A small firm builds underwater inspection vehicles to order for hire companies that survey dams, quay walls and water intakes. They need a small tethered ROV with a gripper. One person puts it over the side. A pilot then flies it from a console, looks around with a tilting camera, finds targets in murky water by scanning sonar, and brings small objects back.

It must go ahead, turn, rise, and shift sideways along a wall without turning. It must float level in fresh and salt water. Line and weed foul propellers, so the pilot must be able to change one on deck without opening a dry space.

Customers already own the consoles, tethers and sonars. The tether is 7 mm thick, with ten cores and an aramid braid. The sonar is 84 mm across, 74 mm high and 0.4 kg, with four M4 threads in its base on a 56 mm circle.

The maker has a machine shop and an assembly bench, and regular suppliers for castings, sheet metal, mouldings, rubber, printing, extrusions, gears, welding, finishing and circuit boards.

| Need | Target or limit |
|---|---|
| Volume | 60 a year |
| Depth | 120 m, IP68, water at 0 to 25 °C |
| Supply at the vehicle | isolated 300 V DC, 350 W continuous |
| Thrust ahead | at least 30 N |
| Grip at the tips | at least 50 N |
| Jaw opening; time for a stroke | at least 100 mm; at most 6 s |
| Payload, weighed in water | 0.5 kg |
| Camera tilt | at least 50° up and down |
| Pull on the tether | 500 N |
| Length x width x height, without tether, jaws closed | at most 800 x 350 x 400 mm |
| Mass in air | aim 11 kg, at most 15 kg |
| Works cost, without sonar | at most €6,000 |

**Design reasoning**

**Lift above, weight below**

A vehicle that hangs still in water weighs what it displaces, so volume settles the layout before strength does. One option is a pressure hull that floats everything. For 13 litres in 400 mm of length it would be about 200 mm across, and lift and weight would share one axis, with little to hold the vehicle upright. I choose a slab of foam on top and a slim hull beneath. The float holds about 4.9 litres. At 200 kg/m³ it lifts 4.9 x 0.8 = 3.9 kg. A steel keel of 30 x 12 x 190 mm, about 0.5 kg, hangs under the hull. I estimate that the centre of buoyancy lies 40 mm above the centre of mass, still to be tested.

The hull is a 110 mm aluminium tube with a pod on each side, each with a lamp in front and a thruster behind. The pods' axes lie 98 mm out. With half of a 71 mm propeller duct they reach 133.5 mm, so the side frames stand at 135 mm and the vehicle is 290 mm wide. The frames and base plate are routed HDPE. It is slightly lighter than water, so it needs no foam of its own, where aluminium plate would.

**Four thrusters, one in an awkward place**

Four angled thrusters plus a vertical one would also give every movement asked for. That is five drives, and the cost aim decides for four: two ahead, one vertical, one lateral.

The vertical motor could have its own can on top of the hull. A can 104 mm long there puts the mounting face at 283 mm, 99 mm higher than I can otherwise have it. Float and sonar rise with it, to about 450 mm against the limit of 400. So I weld a seat into the hull and let the motor hang inside.

The lateral thruster belongs at the height of the centre of mass, but hull and pods block every line across there. It goes under the hull, about 84 mm too low. Its axis is canted 6°, so that the jet clears the 28 mm high port skid. A level jet would strike it. The price is heel: 17 N x 0.084 m against 128 N x 0.04 m is about 16° at full side thrust.

A propeller of 62 mm with 50 mm pitch at 3,500 rpm has a screw speed of 2.9 m/s. With 2.5 m/s through 27 cm², thrust is 1,000 x 0.0027 x 2.5² = 17 N. It takes about 0.12 N m, and the coreless motor is rated at 0.13. The port propeller is left-handed, so the torques of the pair cancel when going ahead.

**Nothing turns through a wall**

A shaft seal at 12 bar and 3,500 rpm wears, and then floods the motor. I use a magnetic coupling instead: a dry magnet ring inside an acetal cup and a wet one outside it. Cup and nozzle both stand in the turning field, so metal there would act as a brake. Only static seals keep the motor dry. The coupling should slip at about 0.5 N m, well above the motor's 0.2 N m peak, so it cannot protect the motor. The controller limits the current instead.

The propeller sits on a flat behind a circlip, in the wet, and comes off without opening anything. The four thrusters are alike except for their housings and that one left-handed propeller. Their metal pieces and acetal nozzles are turned and milled from bar, which needs no moulds. Only the propellers, with their twisted blades, get moulds.

**Pressure**

At 12 bar the hull's thinnest sealed wall, 3.5 mm apart from small blind seats for screws, carries 1.2 x 55 / 3.5 = 19 MPa. At the thruster opening, in the 4 mm wall, I allow three times 16.5, or 50 MPa, against roughly 100 MPa for weld-softened 6061. The acrylic dome, 50 mm in radius and 5 mm thick, sees 1.2 x 50 / 10 = 6 MPa. The cup's 2 mm thimble sees 7 MPa. Acrylic bears about 70, acetal about 60.

**Gripper and camera**

A 71:1 gear motor gives 0.6 N m at 95 rpm to an M8 screw. With ordinary friction that is about 720 N on the push rod. Each jaw takes half of it, 16.5 mm from its pivot, and grips 85 mm from the pivot: 360 x 16.5 / 85 = 70 N. The stroke of 9.7 mm at 2 mm/s takes 4.9 s. The screw's lead angle is 3°, below the friction angle, so it holds without a brake. Thrust ball bearings take the screw's push and pull, and urethane buffers end the stroke. The rod is the one moving piece that passes a seal, and it only slides, slowly. At its 3 mm pin hole it carries 720 / 26 = 28 MPa.

The camera turns about the dome's centre. With cradle, shaft and gear it weighs about 0.1 kg, so even 20 mm out of balance it needs only 0.02 N m. The servo gives 0.18 N m, and 44 teeth against 34 raise that to about 0.2. Tilting 60° each way asks 78° each way of the servo.

**Heat, cables and getting inside**

The vertical motor divides the hull. The camera tray therefore leaves forward with the front flange, and the drive board leaves aft with the rear cap. The converter sits on a bare aluminium bridge screwed to that cap. I estimate 1.2 K/W to the sea, so 33 W of loss makes it 40 K warmer than the water. At 25 °C that is 65 °C, which its rating must allow.

Cables leave through bought penetrators in the rear cap, make a loop of 350 mm at the stern, and snap into clips on the hull. The loops let the cap out by 180 mm. The front flange has four screws, all reached through the bow windows of the frames.

Assembly starts with the four motor cartridges, the pods in their yokes, and the gripper. Pods, clips and bands slide onto the hull, each to a locating screw, and are pinched. Then come the electronics, vertical thruster, flange and dome, followed by a vacuum test. Base plate, float, sonar and frames close it up. Then the trim discs go in: I expect one in each pocket for fresh water and three more for the sea. The tether is plugged in and shackled last.

**Check against the brief**

- Depth 120 m: hull tube, dome and cup pass by calculation. The whole vehicle is to be tested in a pressure chamber.
- Supply: four thrusters at 2.6 A and about 2 A for the rest make 300 W at 24 V, or 330 W at 90% conversion. Met by calculation for continuous running, as long as the converter reaches 86%, which its order must specify. With all thrusters at their 3.6 A limit it passes 350 W for about a second, so the controllers must cap the sum.
- Thrust ahead: 34 N estimated, to be tested, since the inlets between the nozzle's spokes cost some of it.
- Grip: met by calculation, 70 N with the jaws nearly closed. Fully open, the lever shrinks to 13.9 mm. Jaws that grip 100 mm from the pivot would then have 360 x 13.9 / 100 = 50 N, with nothing left for friction. At 85 mm it is 360 x 13.9 / 85 = 59 N. With a friction coefficient of 0.15, slots and pivots take 360 x 0.15 x (8.9 + 2) / 85 = 7 N of that, so about 52 N remain. The margin is thin, and the grip fully open is to be measured.
- Opening 107 mm against 100, stroke 4.9 s against 6: met by calculation.
- Payload 0.5 kg: the jaws hold its 5 N, but I estimate that it pulls the nose down by 16°. Such a load comes up on the tether. To be tested.
- Camera tilt: 60° each way as drawn, against 50°, if the servo ordered turns 78° each way.
- Tether pull 500 N: the eye bolt is rated at 140 kg and the grip at 2 kN. The cap's six M3 screws see 17 MPa in shear. If one frame is caught, two inserts in the foam take 250 N each, 0.7 MPa on average and about four times that at the float's side, where the pull enters. That is the weakest link: to be set against the foam's strength, then tested with a proof pull.
- Size: met, about 680 x 290 x 350 mm over jaws, cable loops and sonar, against 800 x 350 x 400. Fully open, the lower jaw reaches about 24 mm below the skids, so it can't open fully on flat ground.
- Mass: the aim of 11 kg is missed. I estimate 13 kg, because the vehicle displaces about 13 litres and must sink. The 15 kg limit is met on that estimate. To reach 11 kg, hull, pods and float would have to displace 2 litres less, which means a new layout. The buyer must say whether one person can launch 13 kg.
- Level in fresh and salt water: to be tested in both.
- Sideways without turning: not shown; the centre of side drag must be worked out.
- Customers' sonars and tethers: the sizes fit; their plugs must be asked for.
- Propeller change on deck: met for all four. The sonar's lead crosses over the vertical one and must be untied first.
- Cost: not costed. The parts for 60 a year must be priced against €6,000. Four thrusters instead of five, turned and routed pieces, and moulds for the propellers alone serve it.

One more limit: with all thrusters at full current in warm air, I expect the drive chips to reach about 125 °C. Deck tests must be short, and the controllers must enforce that.

design.py (build123d, millimetres) builds the pieces and their assembly, and ends with product, the parts list, where each made piece names the folder of its shop programs. Its other words: bodies: what moves as one, the first standing still; joins: how the copies of a body hold; joints: a tree, each at 0 in the pose drawn; loops: pins that close a linkage; couples: gears, screws, belts and cables; order: each copy with the way it comes from, and how far; show: about six seconds of the product at work; along: threaded on before the wire is fixed; yearly: how many are made in a year; spec: the ratings, loads, sizes and flows of such a product; drives: what moves each axis; tools: tool points with their payload; balances: it walks, flies, swims or balances; harnesses: wires and cables with their ends, holds and runs, cut to length. Part 1 of 4:

FILE: design.py
"""Small inspection ROV with grabber. x to port, y aft, z up; the skids stand on z = 0."""
from collections import namedtuple
from math import acos, asin, cos, degrees, pi, radians, sin, tan

from build123d import *

# ---------------------------------------------------------------- how sizes are written
PITCH = {2: 0.4, 3: 0.5, 4: 0.7, 5: 0.8, 6: 1, 8: 1.25, 10: 1.5}  # ISO coarse threads
FINE = 1.5  # pitch of the threads on tubes and bezels
CLEAR = {2: 2.2, 3: 3.4, 4: 4.5, 5: 5.5, 6: 6.6}  # clearance holes
SUNK = 0.2  # countersunk heads lie this far under the face
EDGE_BREAK = 0.2  # on the grooves that a hand meets
PLAY = 0.15  # of a clamping ring on its tube, before it is pinched
SEAL_PLAY = 0.12  # of a sealed spigot in its bore, before both are anodised
LOCATE_L, LOCATE_DEEP = 6, 1.2  # an M4 set screw in each ring enters a seat in the tube, and fixes its place and roll
ANODE_D, ANODE_H = 12, 8  # each housing that is insulated from the hull has a zinc of its own
UP, DOWN = (Align.CENTER, Align.CENTER, Align.MIN), (Align.CENTER, Align.CENTER, Align.MAX)
X, Y, Z = Vector(1, 0, 0), Vector(0, 1, 0), Vector(0, 0, 1)

# A turned piece: its outside and inside as corners (diameter, z), both from low z to high z.
# A third number chamfers the corner, R(...) rounds it.
Turning = namedtuple("Turning", "outside inside grooves threads", defaults=((), (), ()))
Groove = namedtuple("Groove", "root start width rim", defaults=(0,))  # rim: the diameter at which its two edges are broken
Thread = namedtuple("Thread", "male d pitch start end")  # it is cut from start to end
Bore = namedtuple("Bore", "at along d depth tap tap_depth sink ream flat pitch", defaults=(0, 0, 0, False, False, 0))


def R(radius):
    return -radius


def polar(radius, angle, z=0):
    return Vector(radius * cos(radians(angle)), radius * sin(radians(angle)), z)


def tapped(at, along, m, deep, spare=None):
    return Bore(Vector(at), along, round(m - PITCH[m], 1), deep + (spare or 3 * PITCH[m]), m, deep)


def drilled(at, along, d, deep, **more):
    return Bore(Vector(at), along, d, deep, **more)


def countersunk(at, along, m, deep):
    return Bore(Vector(at), along, CLEAR[m], deep, sink=round(2.24 * m + 2 * SUNK, 2))


def inward(at):
    return -Vector(at.X, at.Y).normalized()


def square_to_cone(corners, angle, d, deep):
    """A hole that enters a turned cone squarely, midway between its two corners."""
    low, high = [polar(across / 2, angle, z) for across, z in corners]
    return drilled((low + high) / 2, (high - low).cross(polar(1, angle + 90)).normalized(), d, deep)


def locating_seat(d, z):
    return drilled((0, d / 2, z), -Y, 4.2, LOCATE_DEEP, flat=True)


def gland_port(at, face=None):
    """Spot face and thread for a penetrator in the side of a housing."""
    return [drilled(at - inward(at) * 3, inward(at), face or GLAND_FACE, 3, flat=True), tapped(at, inward(at), GLAND_M, 12, 2.5)]


def anode_seat(at):
    """Spot face and blind thread, both left bare."""
    return [drilled(at - inward(at) * 2, inward(at), ANODE_D + 1, 2, flat=True), tapped(at, inward(at), 3, 4.8, 0.8)]


def seal_groove(bore, cord, start):
    """Piston groove that squeezes an O-ring by a fifth."""
    return Groove(bore - 1.6 * cord, start, {2: 2.7, 3: 4}[cord])


def both_sides(corners):
    return [*corners, *[(-c[0], *c[1:]) for c in reversed(corners)]]


# ---------------------------------------------------------------- frame
FRAME_X, FRAME_T, FRAME_H, FRAME_EDGE = 135, 10, 277, 2  # inner face, plate, height, edge radius
BOW_Y, BOW_R, BAND = -77, FRAME_H / 2, 28
WINDOW_TOP, STRUT = 231, (-57, -35)
FRAME_STERN = [(BOW_Y, 0), (123, 0, R(3)), (102, 36, R(20)), (157, 233, R(60)), (263, 233, R(26)), (263, FRAME_H, R(16)), (BOW_Y, FRAME_H)]
REAR_WINDOW = [(STRUT[1], BAND, R(12)), (73, BAND, R(14)), (128, WINDOW_TOP, R(8)), (STRUT[1], WINDOW_TOP, R(12))]
SKID_SCREWS = [(87 - 65 * k, 12) for k in range(4)]  # y, z
FLOAT_SCREWS = [(167, 250), (-77, 250)]
FRAME_HOLES = [countersunk((y, z, FRAME_T), -Z, 5, FRAME_T + 1) for y, z in SKID_SCREWS + FLOAT_SCREWS]

HULL_Z, HULL_D, HULL_BORE, HULL_Y = 124, 110, 103, (-104, 228)
POD_X, POD_Z, POD_D, POD_ROLL = 98, 134, 58, 30  # rolled so that the penetrator points down and inboard
GRAB_Z, GRAB_Y, GRAB_D, GRAB_NOSE_D = 39, -212, 42, 47  # axis, front face of the nose, tube, nose
WELL_Y, WELL_D, WELL_MOUTH, SEAT_Z = 35, 72, 8, 184  # vertical thruster; the well's lower lip is rounded
# Hull and pods fill every line across the vehicle at the height of its centre of mass, so the lateral thruster lies close under the hull, canted to blow over the port skid
LATERAL_Y, LATERAL_DROP, LATERAL_FACE, LATERAL_CANT, CAN_D = 10, 77.5, 37, 6, 43  # drop from the hull's axis; mounting face along its own

BASE_TOP, BASE_T, BASE_FRONT, BASE_NOSE_R, RAIL_X, SPINE_X, CROSSBAR_Y = 18, 15, -117, 6, 111, 46, (-2, 28)
BASE_PLAN = both_sides([(FRAME_X, BASE_FRONT), (FRAME_X, 110), (RAIL_X + 3, 110, R(6)), (RAIL_X + 3, CROSSBAR_Y[1], R(22)),
                        (SPINE_X + 8, CROSSBAR_Y[1], R(8)), (SPINE_X - 4, 44, R(6))])  # the spine under the hull
BASE_WINDOW = [(SPINE_X, -100, R(8)), (RAIL_X, -100, R(12)), (RAIL_X, CROSSBAR_Y[0], R(8)), (SPINE_X, CROSSBAR_Y[0], R(8))]
SADDLE_Y, SADDLE_T, SADDLE_BOLT, SADDLE_GAP = (-96, -39), 12, 33, 0.3
CLAMP_X, CLAMP_T, CLAMP_BOLT, SLIT = -28, 15, 25.5, 4.4  # lateral thruster's clamp
BASE_BOLTS = [(s * SADDLE_BOLT, y) for y in SADDLE_Y for s in (-1, 1)] + [(CLAMP_X, LATERAL_Y + s * CLAMP_BOLT) for s in (-1, 1)]
BASE_HOLES = [*[tapped((s * FRAME_X, y, z - BASE_TOP), -s * X, 5, 16.5, 1.3) for s in (-1, 1) for y, z in SKID_SCREWS],
              *[countersunk((x, y, -BASE_T), Z, 5, BASE_T + 1) for x, y in BASE_BOLTS]]
SADDLE_FOOT = BASE_TOP + SADDLE_GAP
SADDLE_PLAN = both_sides([(SPINE_X, SADDLE_FOOT), (SPINE_X, 34, R(10)), (32, 60, R(10)), (32, 76, R(2))])
SADDLE_HOLES = [tapped((s * SADDLE_BOLT, SADDLE_FOOT, SADDLE_T / 2), Y, 5, 16.5) for s in (-1, 1)]
CLAMP_UP = Y.rotate(Axis.X, LATERAL_CANT)  # its sole is bevelled by the cant
CLAMP_SEAT = Vector(0, BASE_TOP - HULL_Z, CLAMP_X).rotate(Axis.X, LATERAL_CANT) + Y * LATERAL_DROP  # the middle of the sole: under the thruster's axis, and along it
CLAMP_SOLE = Vector(0, CLAMP_SEAT.Y, CLAMP_T / 2)
CLAMP_PLAN = [(-37, CLAMP_SOLE.Y - 1), (32, CLAMP_SOLE.Y - 1), (32, -4, R(3)), (0, 9), (-37, 9, R(2))]
CLAMP_PINCH = Vector(-32, 9, CLAMP_T / 2)
CLAMP_HOLES = [*[tapped(CLAMP_SOLE + X * s * CLAMP_BOLT, CLAMP_UP, 5, 16.5, 1.3) for s in (-1, 1)],
               drilled(CLAMP_PINCH, -Y, CLEAR[3], 9), tapped(CLAMP_PINCH, -Y, 3, 21.5)]

FLOAT_Z, FLOAT_TAIL, NOSE_R, TAIL_R = (212, 276), 255, 22, (8, 18)
POCKET_Y, POCKET_D, SLEEVE_L = (-70, 205), 66, (44, 34)
POCKET_FLOORS = [Vector(0, y, FLOAT_Z[0] + length) for y, length in zip(POCKET_Y, SLEEVE_L)]
HANGER_BAR, HANGER_X = (50, 20, 10), 15  # on each pocket's floor; two screws hang the hull from it
HANGER_HOLES = [*[countersunk((s * HANGER_X, 0, HANGER_BAR[2]), -Z, 6, HANGER_BAR[2] + 1) for s in (-1, 1)],
                tapped(Z * HANGER_BAR[2], -Z, 6, HANGER_BAR[2] + 2)]  # tapped through, so the trim screw clamps one disc or five; sea water takes three more in all
RELIEF, RELIEF_DEEP = [(x, y, R(16)) for x, y in ((40, 70), (123, 70), (123, 237), (40, 237))], 26  # under each side, vented by the hand hold
GRIP_X, GRIP_Y, GRIP_L, GRIP_W, GRIP_LIP, HOLE_LIP = 84, 63, 188, 42, 8, 2  # hand holds; lips of the openings
SONAR_Y, SONAR_TURN, SONAR_SLEEVE_D, SONAR_BOLTS = 118, 10, 8, [polar(28, 45 + 90 * k) for k in range(4)]
CABLE_WAY, CABLE_WAY_W, CABLE_WAY_TOP = ((-23, 19), (-51, 0)), 18, 272  # from the well to the underside
INSERT_D, INSERT_L, DISC_T = 12, 30, 5
FLOAT_HOLES = [*[drilled((s * FRAME_X, y, z), -s * X, INSERT_D, INSERT_L + 1) for s in (-1, 1) for y, z in FLOAT_SCREWS],
               *[drilled((s * HANGER_X, y, FLOAT_Z[0]), Z, INSERT_D if s else 8, 50) for y in POCKET_Y for s in (-1, 0, 1)],
               *[drilled(p.rotate(Axis.Z, SONAR_TURN) + (0, SONAR_Y, FLOAT_Z[1]), -Z, SONAR_SLEEVE_D + 0.2, 65) for p in SONAR_BOLTS]]
INSERT = Turning([(INSERT_D - 0.2, -INSERT_L, 1), (INSERT_D - 0.2, 0, 0.3)], grooves=[Groove(10, z, 3) for z in (-25, -17, -9)])  # the grooves key the epoxy
INSERT_HOLES = [tapped((0, 0, 0), -Z, 5, 17)]
SLEEVES = [Turning([(INSERT_D - 0.2, 0, 0.5), (INSERT_D - 0.2, length, 0.5)], [(7, 0), (7, length)]) for length in SLEEVE_L]
SONAR_SLEEVE = Turning([(SONAR_SLEEVE_D, z - FLOAT_Z[1], 0.5) for z in FLOAT_Z], [(5, z - FLOAT_Z[1]) for z in FLOAT_Z])  # the screws clamp the sleeves and spare the foam
DISC_HOLES = [countersunk((0, 0, DISC_T), -Z, 6, DISC_T + 1)]
SONAR_PLATE_W, SONAR_PLATE_T = 60, 2

BAND_T, BAND_WALL, BAND_POST, BAND_TOP = 18, 6, 24, FLOAT_Z[0] - HULL_Z
BAND_PINCH = Vector(BAND_POST, 63, BAND_T / 2)
BAND_HOLES = [*[tapped((s * HANGER_X, BAND_TOP, BAND_T / 2), -Y, 6, 18, 1.5) for s in (-1, 1)], drilled(BAND_PINCH, -X, CLEAR[4], BAND_POST - 1),
              tapped(BAND_PINCH - X * 2 * BAND_POST, X, 4, BAND_POST), tapped((0, -HULL_D / 2 - BAND_WALL, BAND_T / 2), Y, 4, BAND_WALL + 2)]
POD_CABLE_D, LEAD_D, CLIP_Y, CLIP_T, CLIP_WALL, CLIP_LUG = 5.5, 5, (160, 76), 8, (3, 13), (21, 66)  # cable clips: wall above and below; lug: width, height
CLIPPED = {"starboard pod": (202, POD_CABLE_D), "sonar": (216, LEAD_D), "low lamp": (232, LEAD_D), "lateral": (248, LEAD_D), "grabber": (312, LEAD_D), "port pod": (338, POD_CABLE_D)}
CLIP_MIDDLE, CLIP_R, NOTCH_DEEP, NOTCH_SNAP = Y * (CLIP_WALL[0] - CLIP_WALL[1]) / 2, (HULL_D + sum(CLIP_WALL)) / 2, 3.8, 0.8  # each cable snaps in from outside, through a mouth this much under its size
CLIP_PINCH = Vector(CLIP_LUG[0] / 2, CLIP_LUG[1] - 3.5, CLIP_T / 2)
KEEL, KEEL_Y, KEEL_TOP, KEEL_BOLT, CLIP_FOOT = (30, 190, 12), 164, 45, 8, 30  # the fixed ballast, a steel bar under the feet of both clips
KEEL_BOLTS = [Vector(s * KEEL_BOLT, y, KEEL_TOP - KEEL[2]) for y in CLIP_Y for s in (-1, 1)]
KEEL_SEATS = [countersunk(p, Z, 4, KEEL[2] + 1) for p in KEEL_BOLTS]
CLIP_SOLE = Vector(0, KEEL_TOP - HULL_Z, CLIP_T / 2)
CLIP_HOLES = [drilled(CLIP_PINCH, -X, CLEAR[3], 9.5), tapped(CLIP_PINCH, -X, 3, CLIP_LUG[0] + 1), *[tapped(CLIP_SOLE + X * s * KEEL_BOLT, Y, 4, 16.5, 1.2) for s in (-1, 1)],
              drilled(CLIP_SOLE, Y, CLEAR[4], 15), tapped(CLIP_SOLE, Y, 4, 26)]
YOKE_Y, YOKE_T, YOKE_WALL, YOKE_MOUTH, YOKE_WEB, YOKE_SLIT_Y = (-52, 32.5), 12, 4, 31, (-14, 24), 10
POD_RISE, LOW_LAMP_Z, TAB_HOLE = POD_Z - HULL_Z, 78, (5, -38)  # the tab's holes, from the pod's axis
YOKE_PINCH = [Vector(s * 62, YOKE_WEB[1], YOKE_T / 2) for s in (-1, 1)]
YOKE_HOLES = [*[drilled(p, -Y, CLEAR[4], 13) for p in YOKE_PINCH], *[tapped(p, -Y, 4, 27) for p in YOKE_PINCH],
              tapped((0, -HULL_D / 2 - YOKE_WALL - 1, YOKE_T / 2), Y, 4, YOKE_WALL + 3),
              *[tapped(polar(POD_D / 2 + YOKE_WALL, 270 - s * POD_ROLL, YOKE_T / 2) + (s * POD_X, POD_RISE), polar(1, 90 - s * POD_ROLL), 4, YOKE_WALL + 2) for s in (-1, 1)],
              *[drilled((s * POD_X + t * TAB_HOLE[0], POD_RISE + TAB_HOLE[1], YOKE_T), -Z, CLEAR[3], YOKE_T + 1) for s in (-1, 1) for t in (-1, 1)]]
# The front yoke is closed round the hull. The rear one opens to pass the vertical thruster
YOKE_LUG, YOKE_TIE, YOKE_BRIDGE = (40, 48), 64, (78, 70, 10)  # faces of a lug; height of the screws; the bridge's length, width and thickness
YOKE_JAW = [(YOKE_MOUTH, YOKE_WEB[1]), (56, YOKE_WEB[1]), (YOKE_LUG[1], YOKE_TIE - 6, R(10)), (YOKE_LUG[1], YOKE_TIE + 5, R(1)), (YOKE_LUG[0], YOKE_TIE + 5, R(1)),
            (YOKE_LUG[0], YOKE_TIE - 7, R(5)), (YOKE_MOUTH, 52)]
YOKE_LUG_HOLES = [drilled((s * YOKE_LUG[1], YOKE_TIE, YOKE_T / 2), -s * X, CLEAR[4], YOKE_LUG[1] - YOKE_LUG[0] + 1) for s in (-1, 1)]
YOKE_BRIDGE_HOLES = [tapped((s * YOKE_BRIDGE[0] / 2, YOKE_Y[1] - WELL_Y, 0), -s * X, 4, 13, 1.2) for s in (-1, 1)]

# ---------------------------------------------------------------- thruster: z runs from the mounting face to the propeller
THRUSTER_D, THRUSTER_BORE, MOTOR_FACE, HEAD_T, CUP_NOSE, PIN_COLLAR, PIN_L = 54, 40, -12, 5, 41.5, 43, 30
THRUSTER_BOLTS = [polar(23.5, 90 + 120 * k) for k in range(3)]
MOTOR_D, MOTOR_L, MOTOR_SHAFT, MOTOR_PILOT, MOTOR_BOLT, MOTOR_TAB = 38, 64, 6, 16, 11, 12
MAGNET_Z, MAGNET_L, HUB_SCREW_Z = 12, 15, 8.5
DUCT_D, DUCT_BORE, DUCT_Z, DUCT_HUB, SPOKE, DUCT_WINDOW = 71, 64, (44, 78), 28, (3, 8), (24, 13, 60)  # spoke: thickness, chord; window: length, width, z
BELL_R, BELL_ANGLE, BELL_CORNER, SPOKE_NOSE = 7, 45, 5, 0.6  # the inlets flare forward on this arc, which also thins each spoke to its nose
BELL_FLARE = BELL_R * (1 - cos(radians(BELL_ANGLE)))
PROP_D, PROP_PITCH, PROP_HUB, PROP_Z, PROP_L, PROP_SEAT, PROP_FLAT = 62, 50, 20, 51, 18, 14, 6.1  # 17 N and 0.12 N m at 3500 rpm
PROP_MID = PROP_Z + PROP_L / 2
PROP_BLADE = both_sides([(10, PROP_D / 2 - 0.1, 3.8, 1.1), (24, 29.8, 2.7, 0.9), (33, 27, 1.6, 0.8), (38, 22, 0.8, 0.8)][::-1])  # angle, radius, height at hub and rim: a lens section
HEAD = Turning([(THRUSTER_BORE - SEAL_PLAY, MOTOR_FACE, 0.8), (THRUSTER_BORE - SEAL_PLAY, 0), (THRUSTER_D, 0, 0.4), (THRUSTER_D, HEAD_T, 0.4)],
               [(MOTOR_PILOT + 0.1, MOTOR_FACE), (MOTOR_PILOT + 0.1, MOTOR_FACE + 3), (32, MOTOR_FACE + 3), (32, HEAD_T, 0.8)], [seal_groove(THRUSTER_BORE, 2, -8)])
HEAD_HOLES = [*[drilled((s * MOTOR_BOLT, 0, MOTOR_FACE), Z, CLEAR[3], 4) for s in (-1, 1)], *[drilled(p + Z * HEAD_T, -Z, CLEAR[3], HEAD_T + 1) for p in THRUSTER_BOLTS]]
CUP = Turning([(31.9, -5, 0.8), (31.9, HEAD_T), (39.9, HEAD_T), (39.9, HEAD_T + 3, 0.5), (23, HEAD_T + 3, R(1)), (23, 31), (13, 36.5), (13, CUP_NOSE, 0.3)],
              [(19, -5, 0.5), (19, 28.1), (0, 28.1), (0, 31), (6, 31), (6, CUP_NOSE, 0.3)], [seal_groove(32, 2, -2)])
CROSS_PIN_Z, PIN_WASHER_T, PIN_GROOVE = 38, 1.6, 0.8
CUP_HOLES = [drilled((6.5, 0, CROSS_PIN_Z), -X, 2, 14)]
PIN_CLIP = PIN_COLLAR + PIN_L + PIN_WASHER_T
PIN = Turning([(6.06, 31.5, 0.5), (6.06, CUP_NOSE), (13, CUP_NOSE, 0.2), (13, PIN_COLLAR, 0.2), (5.94, PIN_COLLAR), (5.94, PIN_CLIP + 2.4, 0.4)],
              grooves=[Groove(5, PIN_CLIP, PIN_GROOVE)])  # its stem is pressed and cross-pinned in the cup; the collar takes the thrust; DIN 6799 groove
PIN_HOLES = [drilled((3.03, 0, CROSS_PIN_Z), -X, 1.98, 7.5, ream=True)]
HUB = Turning([(16, 0, 0.5), (16, MAGNET_Z), (11.9, MAGNET_Z), (11.9, MAGNET_Z + MAGNET_L, 0.5)], [(MOTOR_SHAFT + 0.02, 0), (MOTOR_SHAFT + 0.02, MAGNET_Z + MAGNET_L)])
HUB_HOLES = [tapped((8, 0, HUB_SCREW_Z), -X, 3, 7, 1)]
ROTOR_Z = (PIN_COLLAR + 1.2, PIN_COLLAR + PIN_L - 1.2)  # between the flanges of its bushes, with 0.4 of end play
ROTOR_CONE = [(35, 30), (22, 42)]
ROTOR = Turning([(35, MAGNET_Z), *ROTOR_CONE, (22, PROP_Z - 2), (PROP_HUB, PROP_Z), (PROP_SEAT, PROP_Z), (PROP_SEAT, ROTOR_Z[1], 0.3)],
                [(32.1, MAGNET_Z, 0.3), (32.1, MAGNET_Z + MAGNET_L), (25, MAGNET_Z + MAGNET_L), (25, 31.5), (15, 38.5), (15, ROTOR_Z[0]), (8, ROTOR_Z[0]), (8, ROTOR_Z[1])],
                [Groove(13.4, PROP_Z + PROP_L, 1.1)])  # DIN 471 groove
ROTOR_HOLES = [square_to_cone(ROTOR_CONE, a, 3, 5) for a in (90, 270)]  # water passes through the magnet gap
NOZZLE_SEAT, NOZZLE_WASHER_T, NOZZLE_SEAM = 11.5, 0.5, (THRUSTER_D - 1.2, HEAD_T + 1.5)  # a rebate leaves a groove between head and cone
NOZZLE = Turning([(NOZZLE_SEAM[0], HEAD_T), NOZZLE_SEAM, (THRUSTER_D, NOZZLE_SEAM[1]), (THRUSTER_D, 10), (46, 30, R(30)),
                  (DUCT_HUB - 1, DUCT_Z[0], R(0.5)), (DUCT_D, DUCT_Z[0], R(1.2)), (DUCT_D, 68), (DUCT_D - 3, DUCT_Z[1], R(1))],
                 [(40, HEAD_T, 0.3), (40, HEAD_T + 3), (37, HEAD_T + 3), (37, 31), (23.4, 42.5), (23.4, DUCT_Z[0] + SPOKE[1]), (DUCT_BORE, DUCT_Z[0] + SPOKE[1]), (DUCT_BORE, DUCT_Z[1], 0.5)])
DRAIN_D, DRAIN_Z = 5, HEAD_T + 7  # a wall of 1.5 stays over the shoulder that clamps the cup
NOZZLE_HOLES = [*[drilled(p + Z * HEAD_T, Z, CLEAR[3], 8) for p in THRUSTER_BOLTS],
                *[drilled(polar(THRUSTER_D / 2, a, DRAIN_Z), polar(-1, a), DRAIN_D, 10) for a in (30, 150, 270)]]  # they drain and rinse the coupling
NOZZLE_SEATS = [drilled(p + Z * DUCT_Z[0], -Z, 7.5, DUCT_Z[0] - NOZZLE_SEAT, flat=True) for p in THRUSTER_BOLTS]


def thruster_face(z, turn=0):
    return [tapped(p.rotate(Axis.Z, turn) + Z * z, -Z, 3, 9) for p in THRUSTER_BOLTS]


GLAND_M, GLAND_THREAD, GLAND_H, GLAND_FACE = 10, 8, 19, 18  # M10 x 1.5 cable penetrator and its spot face
POD_Y, POD_SPIGOT = (-59, 55), 48  # z of the pod's pieces is y of the vehicle
POD_GLAND, POD_ANODE, POD_SEATS = Vector(0, 27, -29), Vector(0, 28, -11), [locating_seat(POD_D, y) for y in YOKE_Y]
POD_RECESS = Groove(52, -5, 32)  # lightens the wall between the yokes
POD = Turning([(46, -79, 1), (46, -68), (POD_SPIGOT - SEAL_PLAY, -68, 0.5), (POD_SPIGOT - SEAL_PLAY, POD_Y[0]), (POD_D, POD_Y[0], 0.5), (POD_D, 42, 0.8), (THRUSTER_D, 42), (THRUSTER_D, POD_Y[1], 0.4)],
              [(THRUSTER_BORE, -79, 0.3), (THRUSTER_BORE, POD_Y[1], 0.8)], [seal_groove(POD_SPIGOT, 2, -65), Groove(43.8, -71, 3)], [Thread(True, 46, FINE, -79, -71)])
POD_HOLES = thruster_face(POD_Y[1], 2 * POD_ROLL)
LED_D, LED_T, PAD_T, LED_WAY = 31, 1.6, 0.5, (0, -8, 8.5)  # board and its thermal pad; hole behind the wire pads: x, y, d
LAMP_FACE, LAMP_SEAT, LAMP_FLOOR, GLASS_T, GLASS_RIM = -143, -135, -129, 5, 3.5
LAMP_TUBE = Turning([(45, LAMP_SEAT), (45, LAMP_SEAT + 1.6), (52, LAMP_SEAT + 1.6, 1), (52, -124), (53, -124), (53, POD_Y[0], 0.5)],
                    [(42, LAMP_SEAT), (42, LAMP_SEAT + 1), (33, LAMP_FLOOR), (0, LAMP_FLOOR), (0, -122), (44.4, -122), (44.4, -69), (POD_SPIGOT, -69), (POD_SPIGOT, POD_Y[0], 0.8)],
                    [Groove(49.8, -127, 3)], [Thread(True, 52, FINE, LAMP_SEAT + 1.6, -127), Thread(False, 46, FINE, -69, -82)])
LAMP_TUBE_HOLES = [tapped((0, 0, LAMP_FLOOR), Z, 3, 10), drilled((*LED_WAY[:2], LAMP_FLOOR), Z, LED_WAY[2], 9)]
LAMP_BEZEL = Turning([(60, LAMP_FACE, 1), (60, -128, 1)], [(43, LAMP_FACE, 0.5), (43, LAMP_SEAT - GLASS_T), (50.4, LAMP_SEAT - GLASS_T), (50.4, -128, 1)], threads=[Thread(False, 52, FINE, -128, -136)])
LAMP_KNURL = (LAMP_FACE + 14, LAMP_FACE + 1)  # a diamond knurl covers the bezel's rim between its chamfers
LOW_FLOOR, LOW_SEAT, LOW_L, LOW_D = 21, 27, 34, 46
LOW_LAMP = Turning([(LOW_D, 0, 1), (LOW_D, 15, 0.2), (42, 15), (42, LOW_SEAT - 1.6, 1), (35, LOW_SEAT - 1.6), (35, LOW_SEAT)],
                   [(0, 0), (0, LOW_FLOOR), (32, LOW_FLOOR), (32, LOW_SEAT)], [Groove(39.8, 15, 3)], [Thread(True, 42, FINE, LOW_SEAT - 1.6, 18)])
LOW_BOLTS = [Vector(s * TAB_HOLE[0], POD_Z + TAB_HOLE[1] - LOW_LAMP_Z, 0) for s in (-1, 1)]
LOW_LAMP_HOLES = [tapped((0, 0, LOW_FLOOR), -Z, 3, 8), tapped((*LED_WAY[:2], 0), Z, GLAND_M, 11, 12), *[tapped(p, Z, 3, 9) for p in LOW_BOLTS]]
LOW_BEZEL = Turning([(LOW_D, 15.3, 0.2), (LOW_D, LOW_L, 0.8)], [(40.4, 15.3, 1), (40.4, LOW_SEAT + GLASS_T), (34, LOW_SEAT + GLASS_T), (34, LOW_L, 0.5)], threads=[Thread(False, 42, FINE, 15.3, 28)])
CAN_GLAND, CAN_ANODE = Vector(19, 0, -93), Vector(-20.4, 0, -94)  # both in the thick wall of the chamber that stows the motor's leads
CAN = Turning([(CAN_D, -104, 1), (CAN_D, -13, 2.5), (THRUSTER_D, -13, 0.5), (THRUSTER_D, 0, 0.4)],
              [(0, -104), (0, -100), (24, -100), (24, -86), (31, -86), (31, -77), (MOTOR_D + 0.6, -77), (MOTOR_D + 0.6, MOTOR_FACE - 0.2),
               (THRUSTER_BORE, MOTOR_FACE - 0.2), (THRUSTER_BORE, 0, 0.8)])

# ---------------------------------------------------------------- pressure hull
HULL_L, SPIGOT_L, SPIGOT_SCREW, SPIGOT_BORE, SPIGOT_SEALS = HULL_Y[1] - HULL_Y[0], 27, 7, 86, (-23, -15.5)
HULL_SCREW_ANGLES, HULL_STOCK_BORE, HULL_MOUTH, MOUTH_L = range(30, 360, 60), HULL_BORE - 1, HULL_BORE + 1, 9.5  # in the wider mouth the O-rings pass the screw holes uncut
SEAL_BORE = [(HULL_MOUTH, 0, 0.5), (HULL_MOUTH, MOUTH_L), (HULL_BORE, MOUTH_L + 1.5), (HULL_BORE, SPIGOT_L + 2), (HULL_STOCK_BORE, SPIGOT_L + 3)]
HULL = Turning([(HULL_D, 0, 1), (HULL_D, HULL_L, 1)], [*SEAL_BORE, *[(d, HULL_L - z, *edge) for d, z, *edge in SEAL_BORE[::-1]]])
FLANGE_SCREW_ANGLES = [a for a in HULL_SCREW_ANGLES if a % 90]  # none over the saddle or under the float: a driver reaches all four through the bow windows
BOW_SCREWS, STERN_SCREWS = [[countersunk(polar(HULL_D / 2, a, z), polar(-1, a), 3, 6) for a in angles] for z, angles in ((SPIGOT_SCREW, FLANGE_SCREW_ANGLES), (HULL_L - SPIGOT_SCREW, HULL_SCREW_ANGLES))]
HULL_HOLES = BOW_SCREWS + STERN_SCREWS
KEEL_HOLES = [*KEEL_SEATS, drilled((0, HULL_Y[1] - SPIGOT_SCREW, KEEL_TOP - KEEL[2]), Z, 8, KEEL[2] + 3)]  # the last lets a driver up to the rear cap's lowest screw
HULL_SEATS = [locating_seat(HULL_D, y - HULL_Y[0]) for y in sorted(POCKET_Y + YOKE_Y + CLIP_Y)]  # anodised with the tube
SEAT_RISE = SEAT_Z - HULL_Z - HULL_D / 2
SEAT = Turning([(THRUSTER_D - 0.1, -21, 0.5), (THRUSTER_D - 0.1, -SEAT_RISE), (THRUSTER_D + 1, -SEAT_RISE), (THRUSTER_D + 1, 0, 0.4)], [(THRUSTER_BORE, -21), (THRUSTER_BORE, 0, 0.8)])
SPIGOT = [(HULL_BORE - SEAL_PLAY, -SPIGOT_L, 1), (HULL_BORE - SEAL_PLAY, -MOUTH_L - 0.3), (HULL_MOUTH - SEAL_PLAY, 0.2 - MOUTH_L), (HULL_MOUTH - SEAL_PLAY, 0), (HULL_D, 0, 0.5)]  # z = 0 is the tube's end
SPIGOT_GROOVES = [seal_groove(HULL_BORE, 3, z) for z in SPIGOT_SEALS]
SPIGOT_HOLES = {a: tapped(polar(HULL_MOUTH / 2, a, -SPIGOT_SCREW), polar(-1, a), 3, 6, 0.8) for a in HULL_SCREW_ANGLES}
DOME_Y, DOME_R, DOME_WALL, DOME_SEAT, DOME_FLANGE = -146, 50, 5, 30, (107.8, 5)
DOME_BACK = DOME_Y - HULL_Y[0] + DOME_SEAT  # its seat, from its centre
FLANGE = Turning([*SPIGOT, (HULL_D, DOME_SEAT - 2.4, 1), (98, DOME_SEAT - 2.4), (98, DOME_SEAT)], [(SPIGOT_BORE, -SPIGOT_L, 1), (SPIGOT_BORE, 0), (90, 4), (90, DOME_SEAT, 0.5)],
                 [*SPIGOT_GROOVES, Groove(107.8, 14, 3)], [Thread(True, HULL_D, FINE, DOME_SEAT - 2.4, 17)])
BEZEL = Turning([(119, 14.5, 1.5), (119, 38, 3), (111, 38), (111, 39, 0.4)], [(108.4, 14.5, 1), (108.4, DOME_SEAT + DOME_FLANGE[1]), (2 * DOME_R + 0.6, DOME_SEAT + DOME_FLANGE[1], 0.5), (2 * DOME_R + 0.6, 39, 0.5)],
                threads=[Thread(False, HULL_D, FINE, 14.5, 30)])
BEZEL_HOLES, BEZEL_TURN = [drilled((s * BEZEL.outside[0][0] / 2, 0, 31), -s * X, 6, 3, flat=True) for s in (-1, 1)], 55  # for a pin spanner, 14 N m
TRAY_BOLTS = [polar(46, a) for a in (20, 160, 270)]
FLANGE_HOLES = [*[SPIGOT_HOLES[a] for a in FLANGE_SCREW_ANGLES], *[tapped(p - Z * SPIGOT_L, Z, 3, 9) for p in TRAY_BOLTS]]
CAP_T, CAP_BOSS, PORT_R, BRIDGE_BOLT, EARTH_RISE = 6, 18, 36, 9.5, 18  # the cap's plate lies CAP_T to each side of the tube's end
PORTS = dict(zip(["anode", "grabber", "port pod", "depth", "vent", "sonar", "starboard pod", "lateral", "low lamp"], range(-46, 230, 34)), tether=270)  # from port over the top
SOCKET_STEM, SOCKET_STEM_L, SOCKET_THREAD, UN_20 = 12.7, 19, 23.8, 1.27  # ten-way micro wet-mate bulkhead: stem 1/2-20 UNF, 15/16-20 for the locking sleeve
SOCKET_Z, PLUG_D, PLUG_Z, CONTACT_L = (8, 18, 34), 20, (58, 80), 12  # tops of hexagon, thread and body; the plug's shoulder and tail
CONTACTS = [*[polar(6.5, 45 * k) for k in range(8)], polar(2.2, 0), polar(2.2, 180)]
CAP = Turning([*SPIGOT, (HULL_D, CAP_T, 1.5), (30, CAP_T, R(2)), (30, CAP_BOSS, 1)], [(SPIGOT_BORE, -SPIGOT_L, 1), (SPIGOT_BORE, -CAP_T), (0, -CAP_T), (0, CAP_BOSS)], SPIGOT_GROOVES)
CAP_HOLES = [*SPIGOT_HOLES.values(), tapped(Z * CAP_BOSS, -Z, 8, 15, 2), tapped(polar(PORT_R, -PORTS["anode"], CAP_T), -Z, 4, 7.5, 1.2),
             *[tapped(polar(PORT_R, -a, CAP_T), -Z, GLAND_M, 2 * CAP_T + 3, 2.5) for name, a in PORTS.items() if name not in ("anode", "tether")],
             drilled(polar(PORT_R, -PORTS["tether"], CAP_T), -Z, 11.5, 2 * CAP_T + 5, tap=SOCKET_STEM, tap_depth=2 * CAP_T + 3, pitch=UN_20),
             *[tapped((s * BRIDGE_BOLT, 0, -CAP_T), Z, 4, 10, 1.2) for s in (-1, 1)], tapped((0, -EARTH_RISE, -CAP_T), Z, 4, 7.7, 1)]
# The tether pulls on an eye bolt on the hull's axis, through a shackle and a braided grip that tightens under load; a slack loop leads on to the plug
EYE_D, EYE_BAR, SHACKLE_BAR, SHACKLE_R, SHACKLE_L = 36, 8, 6, 9, 21  # the shackle's bow: radius, and its centre from the pin
TETHER_D, STOCKING_X, STOCKING_Y, STOCKING_DROOP, ROPE_D, ROPE_EYE = 7, (-50, 40), 86, 50, 4, 9  # the grip as it hangs, from the centre of that bow

# ---------------------------------------------------------------- tray, heat bridge and camera: heights from the hull's axis
# The tray leaves forward with the front flange and the bridge aft with the rear cap, so neither passes the vertical motor
TRAY_T, TRAY_BEND, TRAY_X, TRAY_FLOOR, TRAY_Y = 2, 2, 25, -20, (-118, 14)
TIE_HOLE, CHEEK_TOP, CHEEK_TIES = 3.4, 12, [(-74, 5), (9, 5)]  # holes for 2.5 mm cable ties
BULKHEAD_T, BULKHEAD_D, BULKHEAD_BORE, BULKHEAD_TOP, BULKHEAD_BOLT = 12, HULL_STOCK_BORE - 1, 82, 26, 10  # it holds the tray to the flange
BULKHEAD_Y = HULL_Y[0] + SPIGOT_L + BULKHEAD_T / 2
BULKHEAD_HOLES = [*[tapped((s * BULKHEAD_BOLT, TRAY_FLOOR - TRAY_T, BULKHEAD_T / 2), -Y, 3, 8) for s in (-1, 1)], *[drilled(p, Z, CLEAR[3], BULKHEAD_T + 1) for p in TRAY_BOLTS]]
BRIDGE_W, BRIDGE_Y, BRIDGE_Z, FOOT_T, FOOT_TOP = 42, (62, HULL_Y[1] - CAP_T), (-22, -10), 10, 7  # bare and pasted; 1.2 K/W from the converter through the cap to the sea
MODULE, GEAR_TEETH, PINION_TEETH, GEAR_W, GEAR_X, BACKLASH = 0.8, 44, 34, 4, 33.8, 0.08
TILT_SHAFT_D, TILT_POSE, TILT_RANGE = 5, 10, 60
SERVO_Y = DOME_Y + MODULE * (GEAR_TEETH + PINION_TEETH) / 2
SERVO_CASE, SERVO_WINDOW, SERVO_MID, SERVO_EAR, SERVO_BOLTS = (22.8, 12.2), (23.2, 12.7), 5.3, 2.5, (-8.6, 19.2)
CHEEK = [(TRAY_Y[0], TRAY_FLOOR + TRAY_BEND), (TRAY_Y[1], TRAY_FLOOR + TRAY_BEND), (TRAY_Y[1], CHEEK_TOP, R(3)), (4, CHEEK_TOP, R(3)), (4, -9, R(2)), (-66, -9, R(2)), (-66, CHEEK_TOP, R(3)),
         (DOME_Y - 8, CHEEK_TOP, R(7)), (DOME_Y - 8, -10, R(7)), (TRAY_Y[0], -10, R(2))]
CHEEK_HOLES = [drilled((TRAY_X + TRAY_T, DOME_Y, 0), -X, 7, 2 * TRAY_X + 6, ream=True),
               *[tapped((TRAY_X + TRAY_T, SERVO_Y + y, 0), -X, 2, 3) for y in SERVO_BOLTS], *[drilled((-TRAY_X - TRAY_T, SERVO_Y + y, 0), X, 6, 3) for y in SERVO_BOLTS]]
POST_L, SPACER_L, POST_X, BOARD_T, BOARD_CORNER = 15, 5, 17, 1.6, 3
BOARD_Z = HULL_Z + TRAY_FLOOR + POST_L
DRIVE_BOARD, NOSE_BOARD = (84, 114, 119), (60, 66, -30)  # width, length, y of the middle
Socket = namedtuple("Socket", "ref kind at nets side_entry", defaults=(False,))  # side entry: its mouth is at the nearer end of the board
LINK_NETS = "+24V BUS_A VIDEO+ GND BUS_B VIDEO-"
DRIVE_SOCKETS = {"supply": Socket("J1", "XT30", (31, -48), "GND +24V"), "link": Socket("J2", "Micro-Fit", (-29, -47), LINK_NETS.replace("+24V", "NOSE_24V")),
                 "starboard pod": Socket("J3", "VH", (-22, 21), "STBD_A STBD_B LAMP+ LAMP-"), "port pod": Socket("J4", "VH", (28, 21), "PORT_A PORT_B LAMP+ LAMP-"),
                 "lateral": Socket("J5", "VH", (-27, 43.5), "LAT_A LAT_B", True), "grabber": Socket("J6", "XH", (32, 47.5), "GRAB_A GRAB_B", True),
                 "low lamp": Socket("J7", "XH", (-37, 47.5), "LAMP+ LAMP-", True), "sonar": Socket("J8", "PH", (-11, 37), "SONAR_24V GND SONAR_A SONAR_B"),
                 "depth": Socket("J9", "PH", (16, 43), "+5V DEPTH GND"), "tether": Socket("J10", "PH", (3, 50.5), "COMMON T_BUS_A T_BUS_B T_VIDEO+ T_VIDEO- T_SONAR_A T_SONAR_B", True)}
NOSE_SOCKETS = {"link": Socket("J1", "Micro-Fit", (-21, 17), LINK_NETS), "vertical": Socket("J2", "VH", (5, -19.5), "VERT_A VERT_B", True),
                "camera": Socket("J3", "PH", (3, -2), "+12V GND CAMERA GND"), "servo": Socket("J4", "XA", (18, -16), "SERVO +5V GND")}


def board_holes(board):
    return [(s * POST_X, t * (board[1] / 2 - 5)) for t in (-1, 1) for s in (-1, 1)]


SPACERS, POSTS = [[(x, y + board[2]) for x, y in board_holes(board)] for board in (DRIVE_BOARD, NOSE_BOARD)]
CONVERTER, CONVERTER_Y, CONVERTER_BOLTS = (35.5, 95, 9.5), 138, [(s * 14, t * 40) for s in (-1, 1) for t in (-1, 1)]
BRIDGE_TIES = {"link": (4 - BRIDGE_W / 2, 80), "supply": (0, 68), "inlet": (0, 202), "data": (13, 200)}
BRIDGE_TIE_HOLES = [Vector(BRIDGE_TIES["link"]), *[Vector(BRIDGE_TIES[name]) + across * s for name, across in (("supply", X), ("inlet", X), ("data", Y)) for s in (-4.5, 4.5)]]
BRIDGE_HOLES = [*[drilled(p + Z * BRIDGE_Z[1], -Z, TIE_HOLE, 13) for p in BRIDGE_TIE_HOLES],
                *[tapped((x, y, BRIDGE_Z[1]), -Z, 3, 7) for x, y in SPACERS], *[drilled((x, CONVERTER_Y + y, BRIDGE_Z[1]), -Z, CLEAR[3], 13) for x, y in CONVERTER_BOLTS],
                *[drilled((s * BRIDGE_BOLT, BRIDGE_Y[1], 0), -Y, CLEAR[4], FOOT_T + 1) for s in (-1, 1)]]
FLOOR_SCREWS = [(s * BULKHEAD_BOLT, BULKHEAD_Y) for s in (-1, 1)]
CRADLE_W, CRADLE_T, CRADLE_BOSS, CAMERA_W, CAMERA_BOLT, CRADLE_WINDOW = 47.2, 9, 3, 46, 20, (16, 11, 12.5)  # window: width, height, y
CAMERA_Z = CRADLE_T / 2 + CRADLE_BOSS
CAMERA_BOLTS = [Vector(s * CAMERA_BOLT, t * CAMERA_BOLT, CAMERA_Z) for s in (-1, 1) for t in (-1, 1)]
CRADLE_SCREW_X, CRADLE_TIE_X, GEAR_SCREW_X = -14, 12, GEAR_X - 2.2
CRADLE_HOLES = [*[drilled((s * CRADLE_W / 2, 0, 0), -s * X, TILT_SHAFT_D, CRADLE_W / 2 + 2, ream=True) for s in (-1, 1)], *[tapped(p, -Z, 2, 5.5) for p in CAMERA_BOLTS],
                tapped((CRADLE_SCREW_X, CRADLE_W / 2, 0), -Y, 3, CRADLE_W / 2 - 1, 1), *[drilled((CRADLE_TIE_X, s * 6, CRADLE_T / 2), -Z, TIE_HOLE, CRADLE_T + 1) for s in (-1, 1)]]
SHAFT = Turning([(TILT_SHAFT_D, -30, 0.4), (TILT_SHAFT_D, GEAR_X + GEAR_W, 0.4)])  # ground bar, h9
SHAFT_FLAT, SHAFT_FLATS = 2, [(CRADLE_SCREW_X - 3, CRADLE_SCREW_X + 3), (GEAR_SCREW_X - 2, GEAR_X + GEAR_W + 1)]
GEAR = Turning([(14, -4.6, 0.3), (14, 0), (MODULE * (GEAR_TEETH + 2), 0), (MODULE * (GEAR_TEETH + 2), GEAR_W)], [(TILT_SHAFT_D, -4.6), (TILT_SHAFT_D, GEAR_W)])
GEAR_HOLES = [tapped((7, 0, GEAR_SCREW_X - GEAR_X), -X, 3, 6, 1)]
PINION = Turning([(MODULE * (PINION_TEETH + 2), 0), (MODULE * (PINION_TEETH + 2), GEAR_W)], [(4.5, 0), (4.5, 2.5), (CLEAR[2], 2.5), (CLEAR[2], GEAR_W)])
SPLINE_D = 4.6  # the servo's spline at its pitch circle: its teeth, 4.8 across, cut 0.15 deep into the pinion

# ---------------------------------------------------------------- grabber: z runs aft from the nose's face
GRAB_BORE, GRAB_TUBE_Z, GRAB_L, GRAB_SCREW, GRAB_ANGLES = 36, (22, 180), 198, 5.5, (90, 210, 330)
ROD_D, ROD_END, NUT_Z, KEY_Z, LEAD, STROKE = 8, -8, (29, 59), 39, 1.25, (-0.8, 8.9)
WEB_Z, GEARBOX_Z, GEARBOX_L, GEARBOX_TAB, COUPLING_SCREW_Z, CARRIER_FLOOR = (71.5, 75.5), 99, 71, 9, 91, 68
NOSE_SEAL_Z, CAP_SEAL_Z, YOKE_BOLT, GRAB_MOUTH, GRAB_MOUTH_Z = 32, 167, 16, 36.8, (30, 172)  # mouths as on the hull
BUFFER_T = 2  # a urethane ring ends the stroke each way, at 1 closing and 9 opening; nut, key and screw tip stay clear for over 2 more
ROD_Z, ROD_PIN, HEAD_PIN_Z, NUT_PIN_Z, SCREW_TIP = (-22, 37), 3, -16, 33, 41  # the rod keeps its full section: it is cross-pinned in reamed sockets, which also fixes its length and roll
SEAL_L, ROD_RING = 5, Groove(11.3, 6.3, 2.5)  # a 14 x 5 housing for the U-cup; behind its shoulder an O-ring in a groove of its own
COLLAR_D, COLLAR_Z = 46, (SADDLE_Y[0] + SADDLE_T / 2 + 0.1 - GRAB_Y, SADDLE_Y[1] - SADDLE_T / 2 - 0.1 - GRAB_Y)  # between the saddles, with a flat on the base plate
GRAB_NOSE = Turning([(GRAB_NOSE_D, 0, 0.5), (GRAB_NOSE_D, 18), (GRAB_D, GRAB_TUBE_Z[0]), (GRAB_MOUTH - SEAL_PLAY, GRAB_TUBE_Z[0]), (GRAB_MOUTH - SEAL_PLAY, GRAB_MOUTH_Z[0] - 0.4),
                     (GRAB_BORE - SEAL_PLAY, GRAB_MOUTH_Z[0]), (GRAB_BORE - SEAL_PLAY, 43, 0.5), (30, 43), (30, 52, 1)],
                    [(14, 0, 0.5), (14, SEAL_L), (8.2, SEAL_L), (8.2, 10), (12, 10), (12, 18), (14, 18), (14, 52, 0.5)],
                    [seal_groove(GRAB_BORE, 2, NOSE_SEAL_Z), Groove(27.8, 43, 3), *[Groove(GRAB_NOSE_D - 1, z, 1.1, GRAB_NOSE_D) for z in (9, 12, 15)]], [Thread(True, 30, FINE, 52, 46)])


def grabber_spigot(z, turn=0):
    return [tapped(polar(GRAB_MOUTH / 2, a - turn, z), polar(-1, a - turn), 3, 4.5, 0.8) for a in GRAB_ANGLES]


GRAB_NOSE_HOLES = [*grabber_spigot(GRAB_TUBE_Z[0] + GRAB_SCREW), drilled((GRAB_BORE / 2, 0, KEY_Z), -X, 2.98, 13, ream=True), *[tapped((s * YOKE_BOLT, 0, 0), Z, 4, 9.5) for s in (-1, 1)]]
GRAB_TUBE = Turning([(GRAB_D, GRAB_TUBE_Z[0], 0.3), (GRAB_D, COLLAR_Z[0]), *[(COLLAR_D, z, 0.3) for z in COLLAR_Z], (GRAB_D, COLLAR_Z[1]), (GRAB_D, GRAB_TUBE_Z[1], 0.3)],
                    [(GRAB_MOUTH, GRAB_TUBE_Z[0], 0.4), (GRAB_MOUTH, GRAB_MOUTH_Z[0]), (GRAB_BORE, GRAB_MOUTH_Z[0] + 1.2),
                     (GRAB_BORE, GRAB_MOUTH_Z[1] - 1.2), (GRAB_MOUTH, GRAB_MOUTH_Z[1]), (GRAB_MOUTH, GRAB_TUBE_Z[1], 0.4)],
                    [Groove(GRAB_D - 0.8, z, 1.1, GRAB_D) for z in (32, 35, 38)])
GRAB_TUBE_HOLES = [countersunk(polar(GRAB_D / 2, a, z), polar(-1, a), 3, 4) for z in (GRAB_TUBE_Z[0] + GRAB_SCREW, GRAB_TUBE_Z[1] - GRAB_SCREW) for a in GRAB_ANGLES]
GRAB_CAP = Turning([(GRAB_BORE - SEAL_PLAY, 164, 0.8), (GRAB_BORE - SEAL_PLAY, GRAB_MOUTH_Z[1]), (GRAB_MOUTH - SEAL_PLAY, GRAB_MOUTH_Z[1] + 0.4),
                    (GRAB_MOUTH - SEAL_PLAY, GRAB_TUBE_Z[1]), (GRAB_D, GRAB_TUBE_Z[1], 0.3), (GRAB_D, GRAB_L, 0.5)],
                   [(29, 164, 0.5), (29, GEARBOX_Z + GEARBOX_L + 1), (22, GEARBOX_Z + GEARBOX_L + 1), (22, GRAB_L - 3), (0, GRAB_L - 3), (0, GRAB_L)], [seal_groove(GRAB_BORE, 2, CAP_SEAL_Z)])
GRAB_GLAND, GRAB_ANODE, GRAB_CAP_TURN = Vector(19, 0, 189), Vector(0, -19.9, 189), -38
GRAB_GLAND_FACE = 26  # this spot face runs out at both ends of the cap, and leaves a plain flat
GRAB_CAP_HOLES = grabber_spigot(GRAB_TUBE_Z[1] - GRAB_SCREW, GRAB_CAP_TURN)
GEARBOX_BOLTS = [polar(11, 45 + 90 * k) for k in range(4)]
CARRIER = Turning([(35, 43, 0.3), (35, GEARBOX_Z, 1)], [(28.4, 43, 1), (28.4, CARRIER_FLOOR), (16.2, CARRIER_FLOOR), (16.2, WEB_Z[0]), (8.5, WEB_Z[0]), (8.5, WEB_Z[1]), (16.1, WEB_Z[1]), (16.1, GEARBOX_Z, 0.3)],
                  threads=[Thread(False, 30, FINE, 43, 55)])
CARRIER_HOLES = [*[drilled(p + Z * GEARBOX_Z, -Z, CLEAR[3], GEARBOX_Z - CARRIER_FLOOR + 1) for p in GEARBOX_BOLTS], drilled((17.5, 0, COUPLING_SCREW_Z), -X, 5, 11)]
LEAD_SCREW = Turning([(8, SCREW_TIP, 0.8), (8, WEB_Z[1] + 5), (15, WEB_Z[1] + 5, 0.3), (15, GEARBOX_Z - 2.5, 0.3)], threads=[Thread(True, 8, LEAD, SCREW_TIP, WEB_Z[0] - 2.5)])
LEAD_SCREW_HOLES = [drilled(Z * (GEARBOX_Z - 2.5), -Z, 6.02, 14.2, ream=True), tapped((7.5, 0, COUPLING_SCREW_Z), -X, 4, 6.2, 1.2)]

NUT_D, ROD_SOCKET = 13.9, ROD_D + 0.02
DRIVE_NUT = Turning([(NUT_D, NUT_Z[0], 0.4), (NUT_D, NUT_Z[1], 0.5)], [(ROD_SOCKET, NUT_Z[0], 0.3), (ROD_SOCKET, ROD_Z[1] + 2), (0, ROD_Z[1] + 2), (0, NUT_Z[1])])
DRIVE_NUT_HOLES = [tapped(Z * NUT_Z[1], -Z, 8, NUT_Z[1] - ROD_Z[1] + 1, 2), drilled((0, NUT_D / 2, NUT_PIN_Z), -Y, ROD_PIN, NUT_D + 1, ream=True)]
KEYWAY = (KEY_Z + 4, 18, 3.2, 5.5)  # middle, length, width, floor
ROD = Turning([(ROD_D, z, 0.8) for z in ROD_Z])
ROD_HOLES = [drilled(way * ROD_D / 2 + Z * z, -way, ROD_PIN - 0.02, ROD_D + 1, ream=True) for way, z in ((X, HEAD_PIN_Z), (Y, NUT_PIN_Z))]
PIVOT_Z, PIVOT_H, JAW_ARM, JAW_PIN, JAW_T, JAW_GAP, HEAD_W, JAW_PLAY = -15, 28, 16.5, 4, 5, 6, 16, 0.2
JAW_DISC_T, EAR_H, EAR_R, CROSS_H, CROSS_BAR, CROSS_FRONT, CROSS_SLOT = 5, (19.5, 33.5), 5, 19.4, 5.5, -21, (12.75, 7.1, JAW_PIN + 0.1)  # the crosshead slides between the ears; slot: middle, length, width
PIVOT_HOLES = [drilled((HEAD_W / 2, s * PIVOT_H, PIVOT_Z), -X, JAW_PIN + 0.03, HEAD_W + 1, ream=True) for s in (-1, 1)]
JAW_YOKE_HOLES = [drilled(Z * -JAW_DISC_T, Z, 8.5, JAW_DISC_T + 1), *[drilled((s * YOKE_BOLT, 0, -JAW_DISC_T), Z, CLEAR[4], JAW_DISC_T + 1) for s in (-1, 1)]]
CROSSHEAD_HOLES = [drilled(Z * ROD_END, -Z, ROD_SOCKET, ROD_END - CROSS_FRONT + 1, ream=True), drilled((HEAD_W / 2, 0, HEAD_PIN_Z), -X, ROD_PIN, HEAD_W + 1, ream=True)]
JAW_TEETH = [(85 - 2.5 * k, -24.2 + k % 2) for k in range(9)]  # any longer, and the grip fully open falls under 50 N
JAW = [(-7, -20.5, R(5.5)), (-7, 7, R(7)), (14, 6, R(20)), (38, -3, R(10)), (50, -11, R(12)), (70, -10.5, R(15)), (91, -16.5, R(3)), (91, -24.2, R(3)),
       *JAW_TEETH, (56, -17.8, R(8)), (41, -24.5, R(6)), (24, -24.5, R(6)), (11, -20.5, R(6))]  # forward of the pivot, outward from it
JAW_BOLTS = [(22, -7), (41, -12)]
JAW_HOLES = [*[drilled((0, y, JAW_T), -Z, JAW_PIN + 0.03, JAW_T + 1, ream=True) for y in (0, -JAW_ARM)], *[drilled((*p, JAW_T), -Z, CLEAR[4], JAW_T + 1) for p in JAW_BOLTS]]


# ---------------------------------------------------------------- features
def outline(corners, across=1):
    """A closed sketch through the corners, with their chamfers and rounds."""
    points = [Vector(c[0] * across, c[1]) for c in corners]
    ends = []
    for k, (point, corner) in enumerate(zip(points, corners)):
        size = corner[2] if len(corner) > 2 else 0
        back, ahead = (points[k - 1] - point).normalized(), (points[(k + 1) % len(points)] - point).normalized()
        run = size if size >= 0 else -size / tan(acos(back.dot(ahead)) / 2)
        ends.append((point + back * run, point + ahead * run, size, back))
    with BuildSketch() as sketch:
        with BuildLine():
            for k, (start, end, size, back) in enumerate(ends):
                if (start - ends[k - 1][1]).length > 1e-6:
                    Line(ends[k - 1][1], start)
                if size > 0:
                    Line(start, end)
                elif size < 0:
                    TangentArc(start, end, tangent=-back)
        make_face()
    return sketch.sketch


def half_section(turning):
    """Half of a turned piece's section, with its grooves and with inside threads at their major diameter."""
    low, high = turning.outside[0][1], turning.outside[-1][1]
    with BuildSketch(Plane.XZ) as sketch:
        add(outline([(0, low), *turning.outside, (0, high)], 0.5))
        if turning.inside:
            add(outline([(400, low), *turning.inside, (400, high)], 0.5), mode=Mode.INTERSECT)
        for groove in turning.grooves:
            with Locations((groove.root / 2, groove.start)):
                Rectangle(20, groove.width, align=Align.MIN, mode=Mode.SUBTRACT)
            if groove.rim:
                chamfer(corners_near(sketch, [(groove.rim / 2, groove.start + z) for z in (0, groove.width)]), EDGE_BREAK)
        for thread in turning.threads:
            if not thread.male:
                with Locations((0, (thread.start + thread.end) / 2)):
                    Rectangle(thread.d, abs(thread.end - thread.start), mode=Mode.SUBTRACT)
    return sketch.sketch


def drill_shape(bore):
    mouth = bore.tap or bore.d
    corners = [(0, -0.5), (bore.sink or mouth, -0.5)]
    if bore.sink:
        corners += [(bore.sink, 0), (mouth, (bore.sink - mouth) / 2)]
    if bore.tap:
        corners += [(bore.tap, bore.tap_depth), (bore.d, bore.tap_depth)]
    with BuildPart() as hole:
        with BuildSketch(Plane.XZ):
            add(outline([*corners, (bore.d, bore.depth), (0, bore.depth + (0 if bore.flat else 0.3 * bore.d))], 0.5))
        revolve(axis=Axis.Z)
    return hole.part


def holes(bores):
    """Drills, taps and countersinks the part that is being built."""
    add([Plane(bore.at, z_dir=bore.along) * drill_shape(bore) for bore in bores], mode=Mode.SUBTRACT)


def inside_groove(groove):
    with Locations(Z * groove.start):
        Cylinder(groove.root / 2, groove.width, align=UP, mode=Mode.SUBTRACT)


def corners_near(sketch, points):
    return [min(sketch.vertices(), key=lambda v: (Vector(v) - Vector(p)).length) for p in points]


def spur_outline(teeth):
    """Involute teeth of 20 degrees, with one tooth on +x."""
    pitch_r = MODULE * teeth / 2
    base_r, root_r, tip_r = pitch_r * cos(radians(20)), pitch_r - 1.25 * MODULE, pitch_r + MODULE + 0.1
    involute = lambda r: tan(acos(min(base_r / r, 1))) - acos(min(base_r / r, 1))
    half = lambda r: degrees((pi * MODULE / 2 - BACKLASH) / (2 * pitch_r) + involute(pitch_r) - involute(r))
    with BuildSketch() as sketch:
        with BuildLine():
            for k in range(teeth):
                middle = 360 * k / teeth
                for side in (-1, 1):
                    ThreePointArc(*[polar(r, middle + side * half(r)) for r in (root_r, pitch_r, tip_r)])
                Line(polar(tip_r, middle - half(tip_r)), polar(tip_r, middle + half(tip_r)))
                Line(polar(root_r, middle + half(root_r)), polar(root_r, middle + 360 / teeth - half(root_r)))
        make_face()
    return sketch.sketch
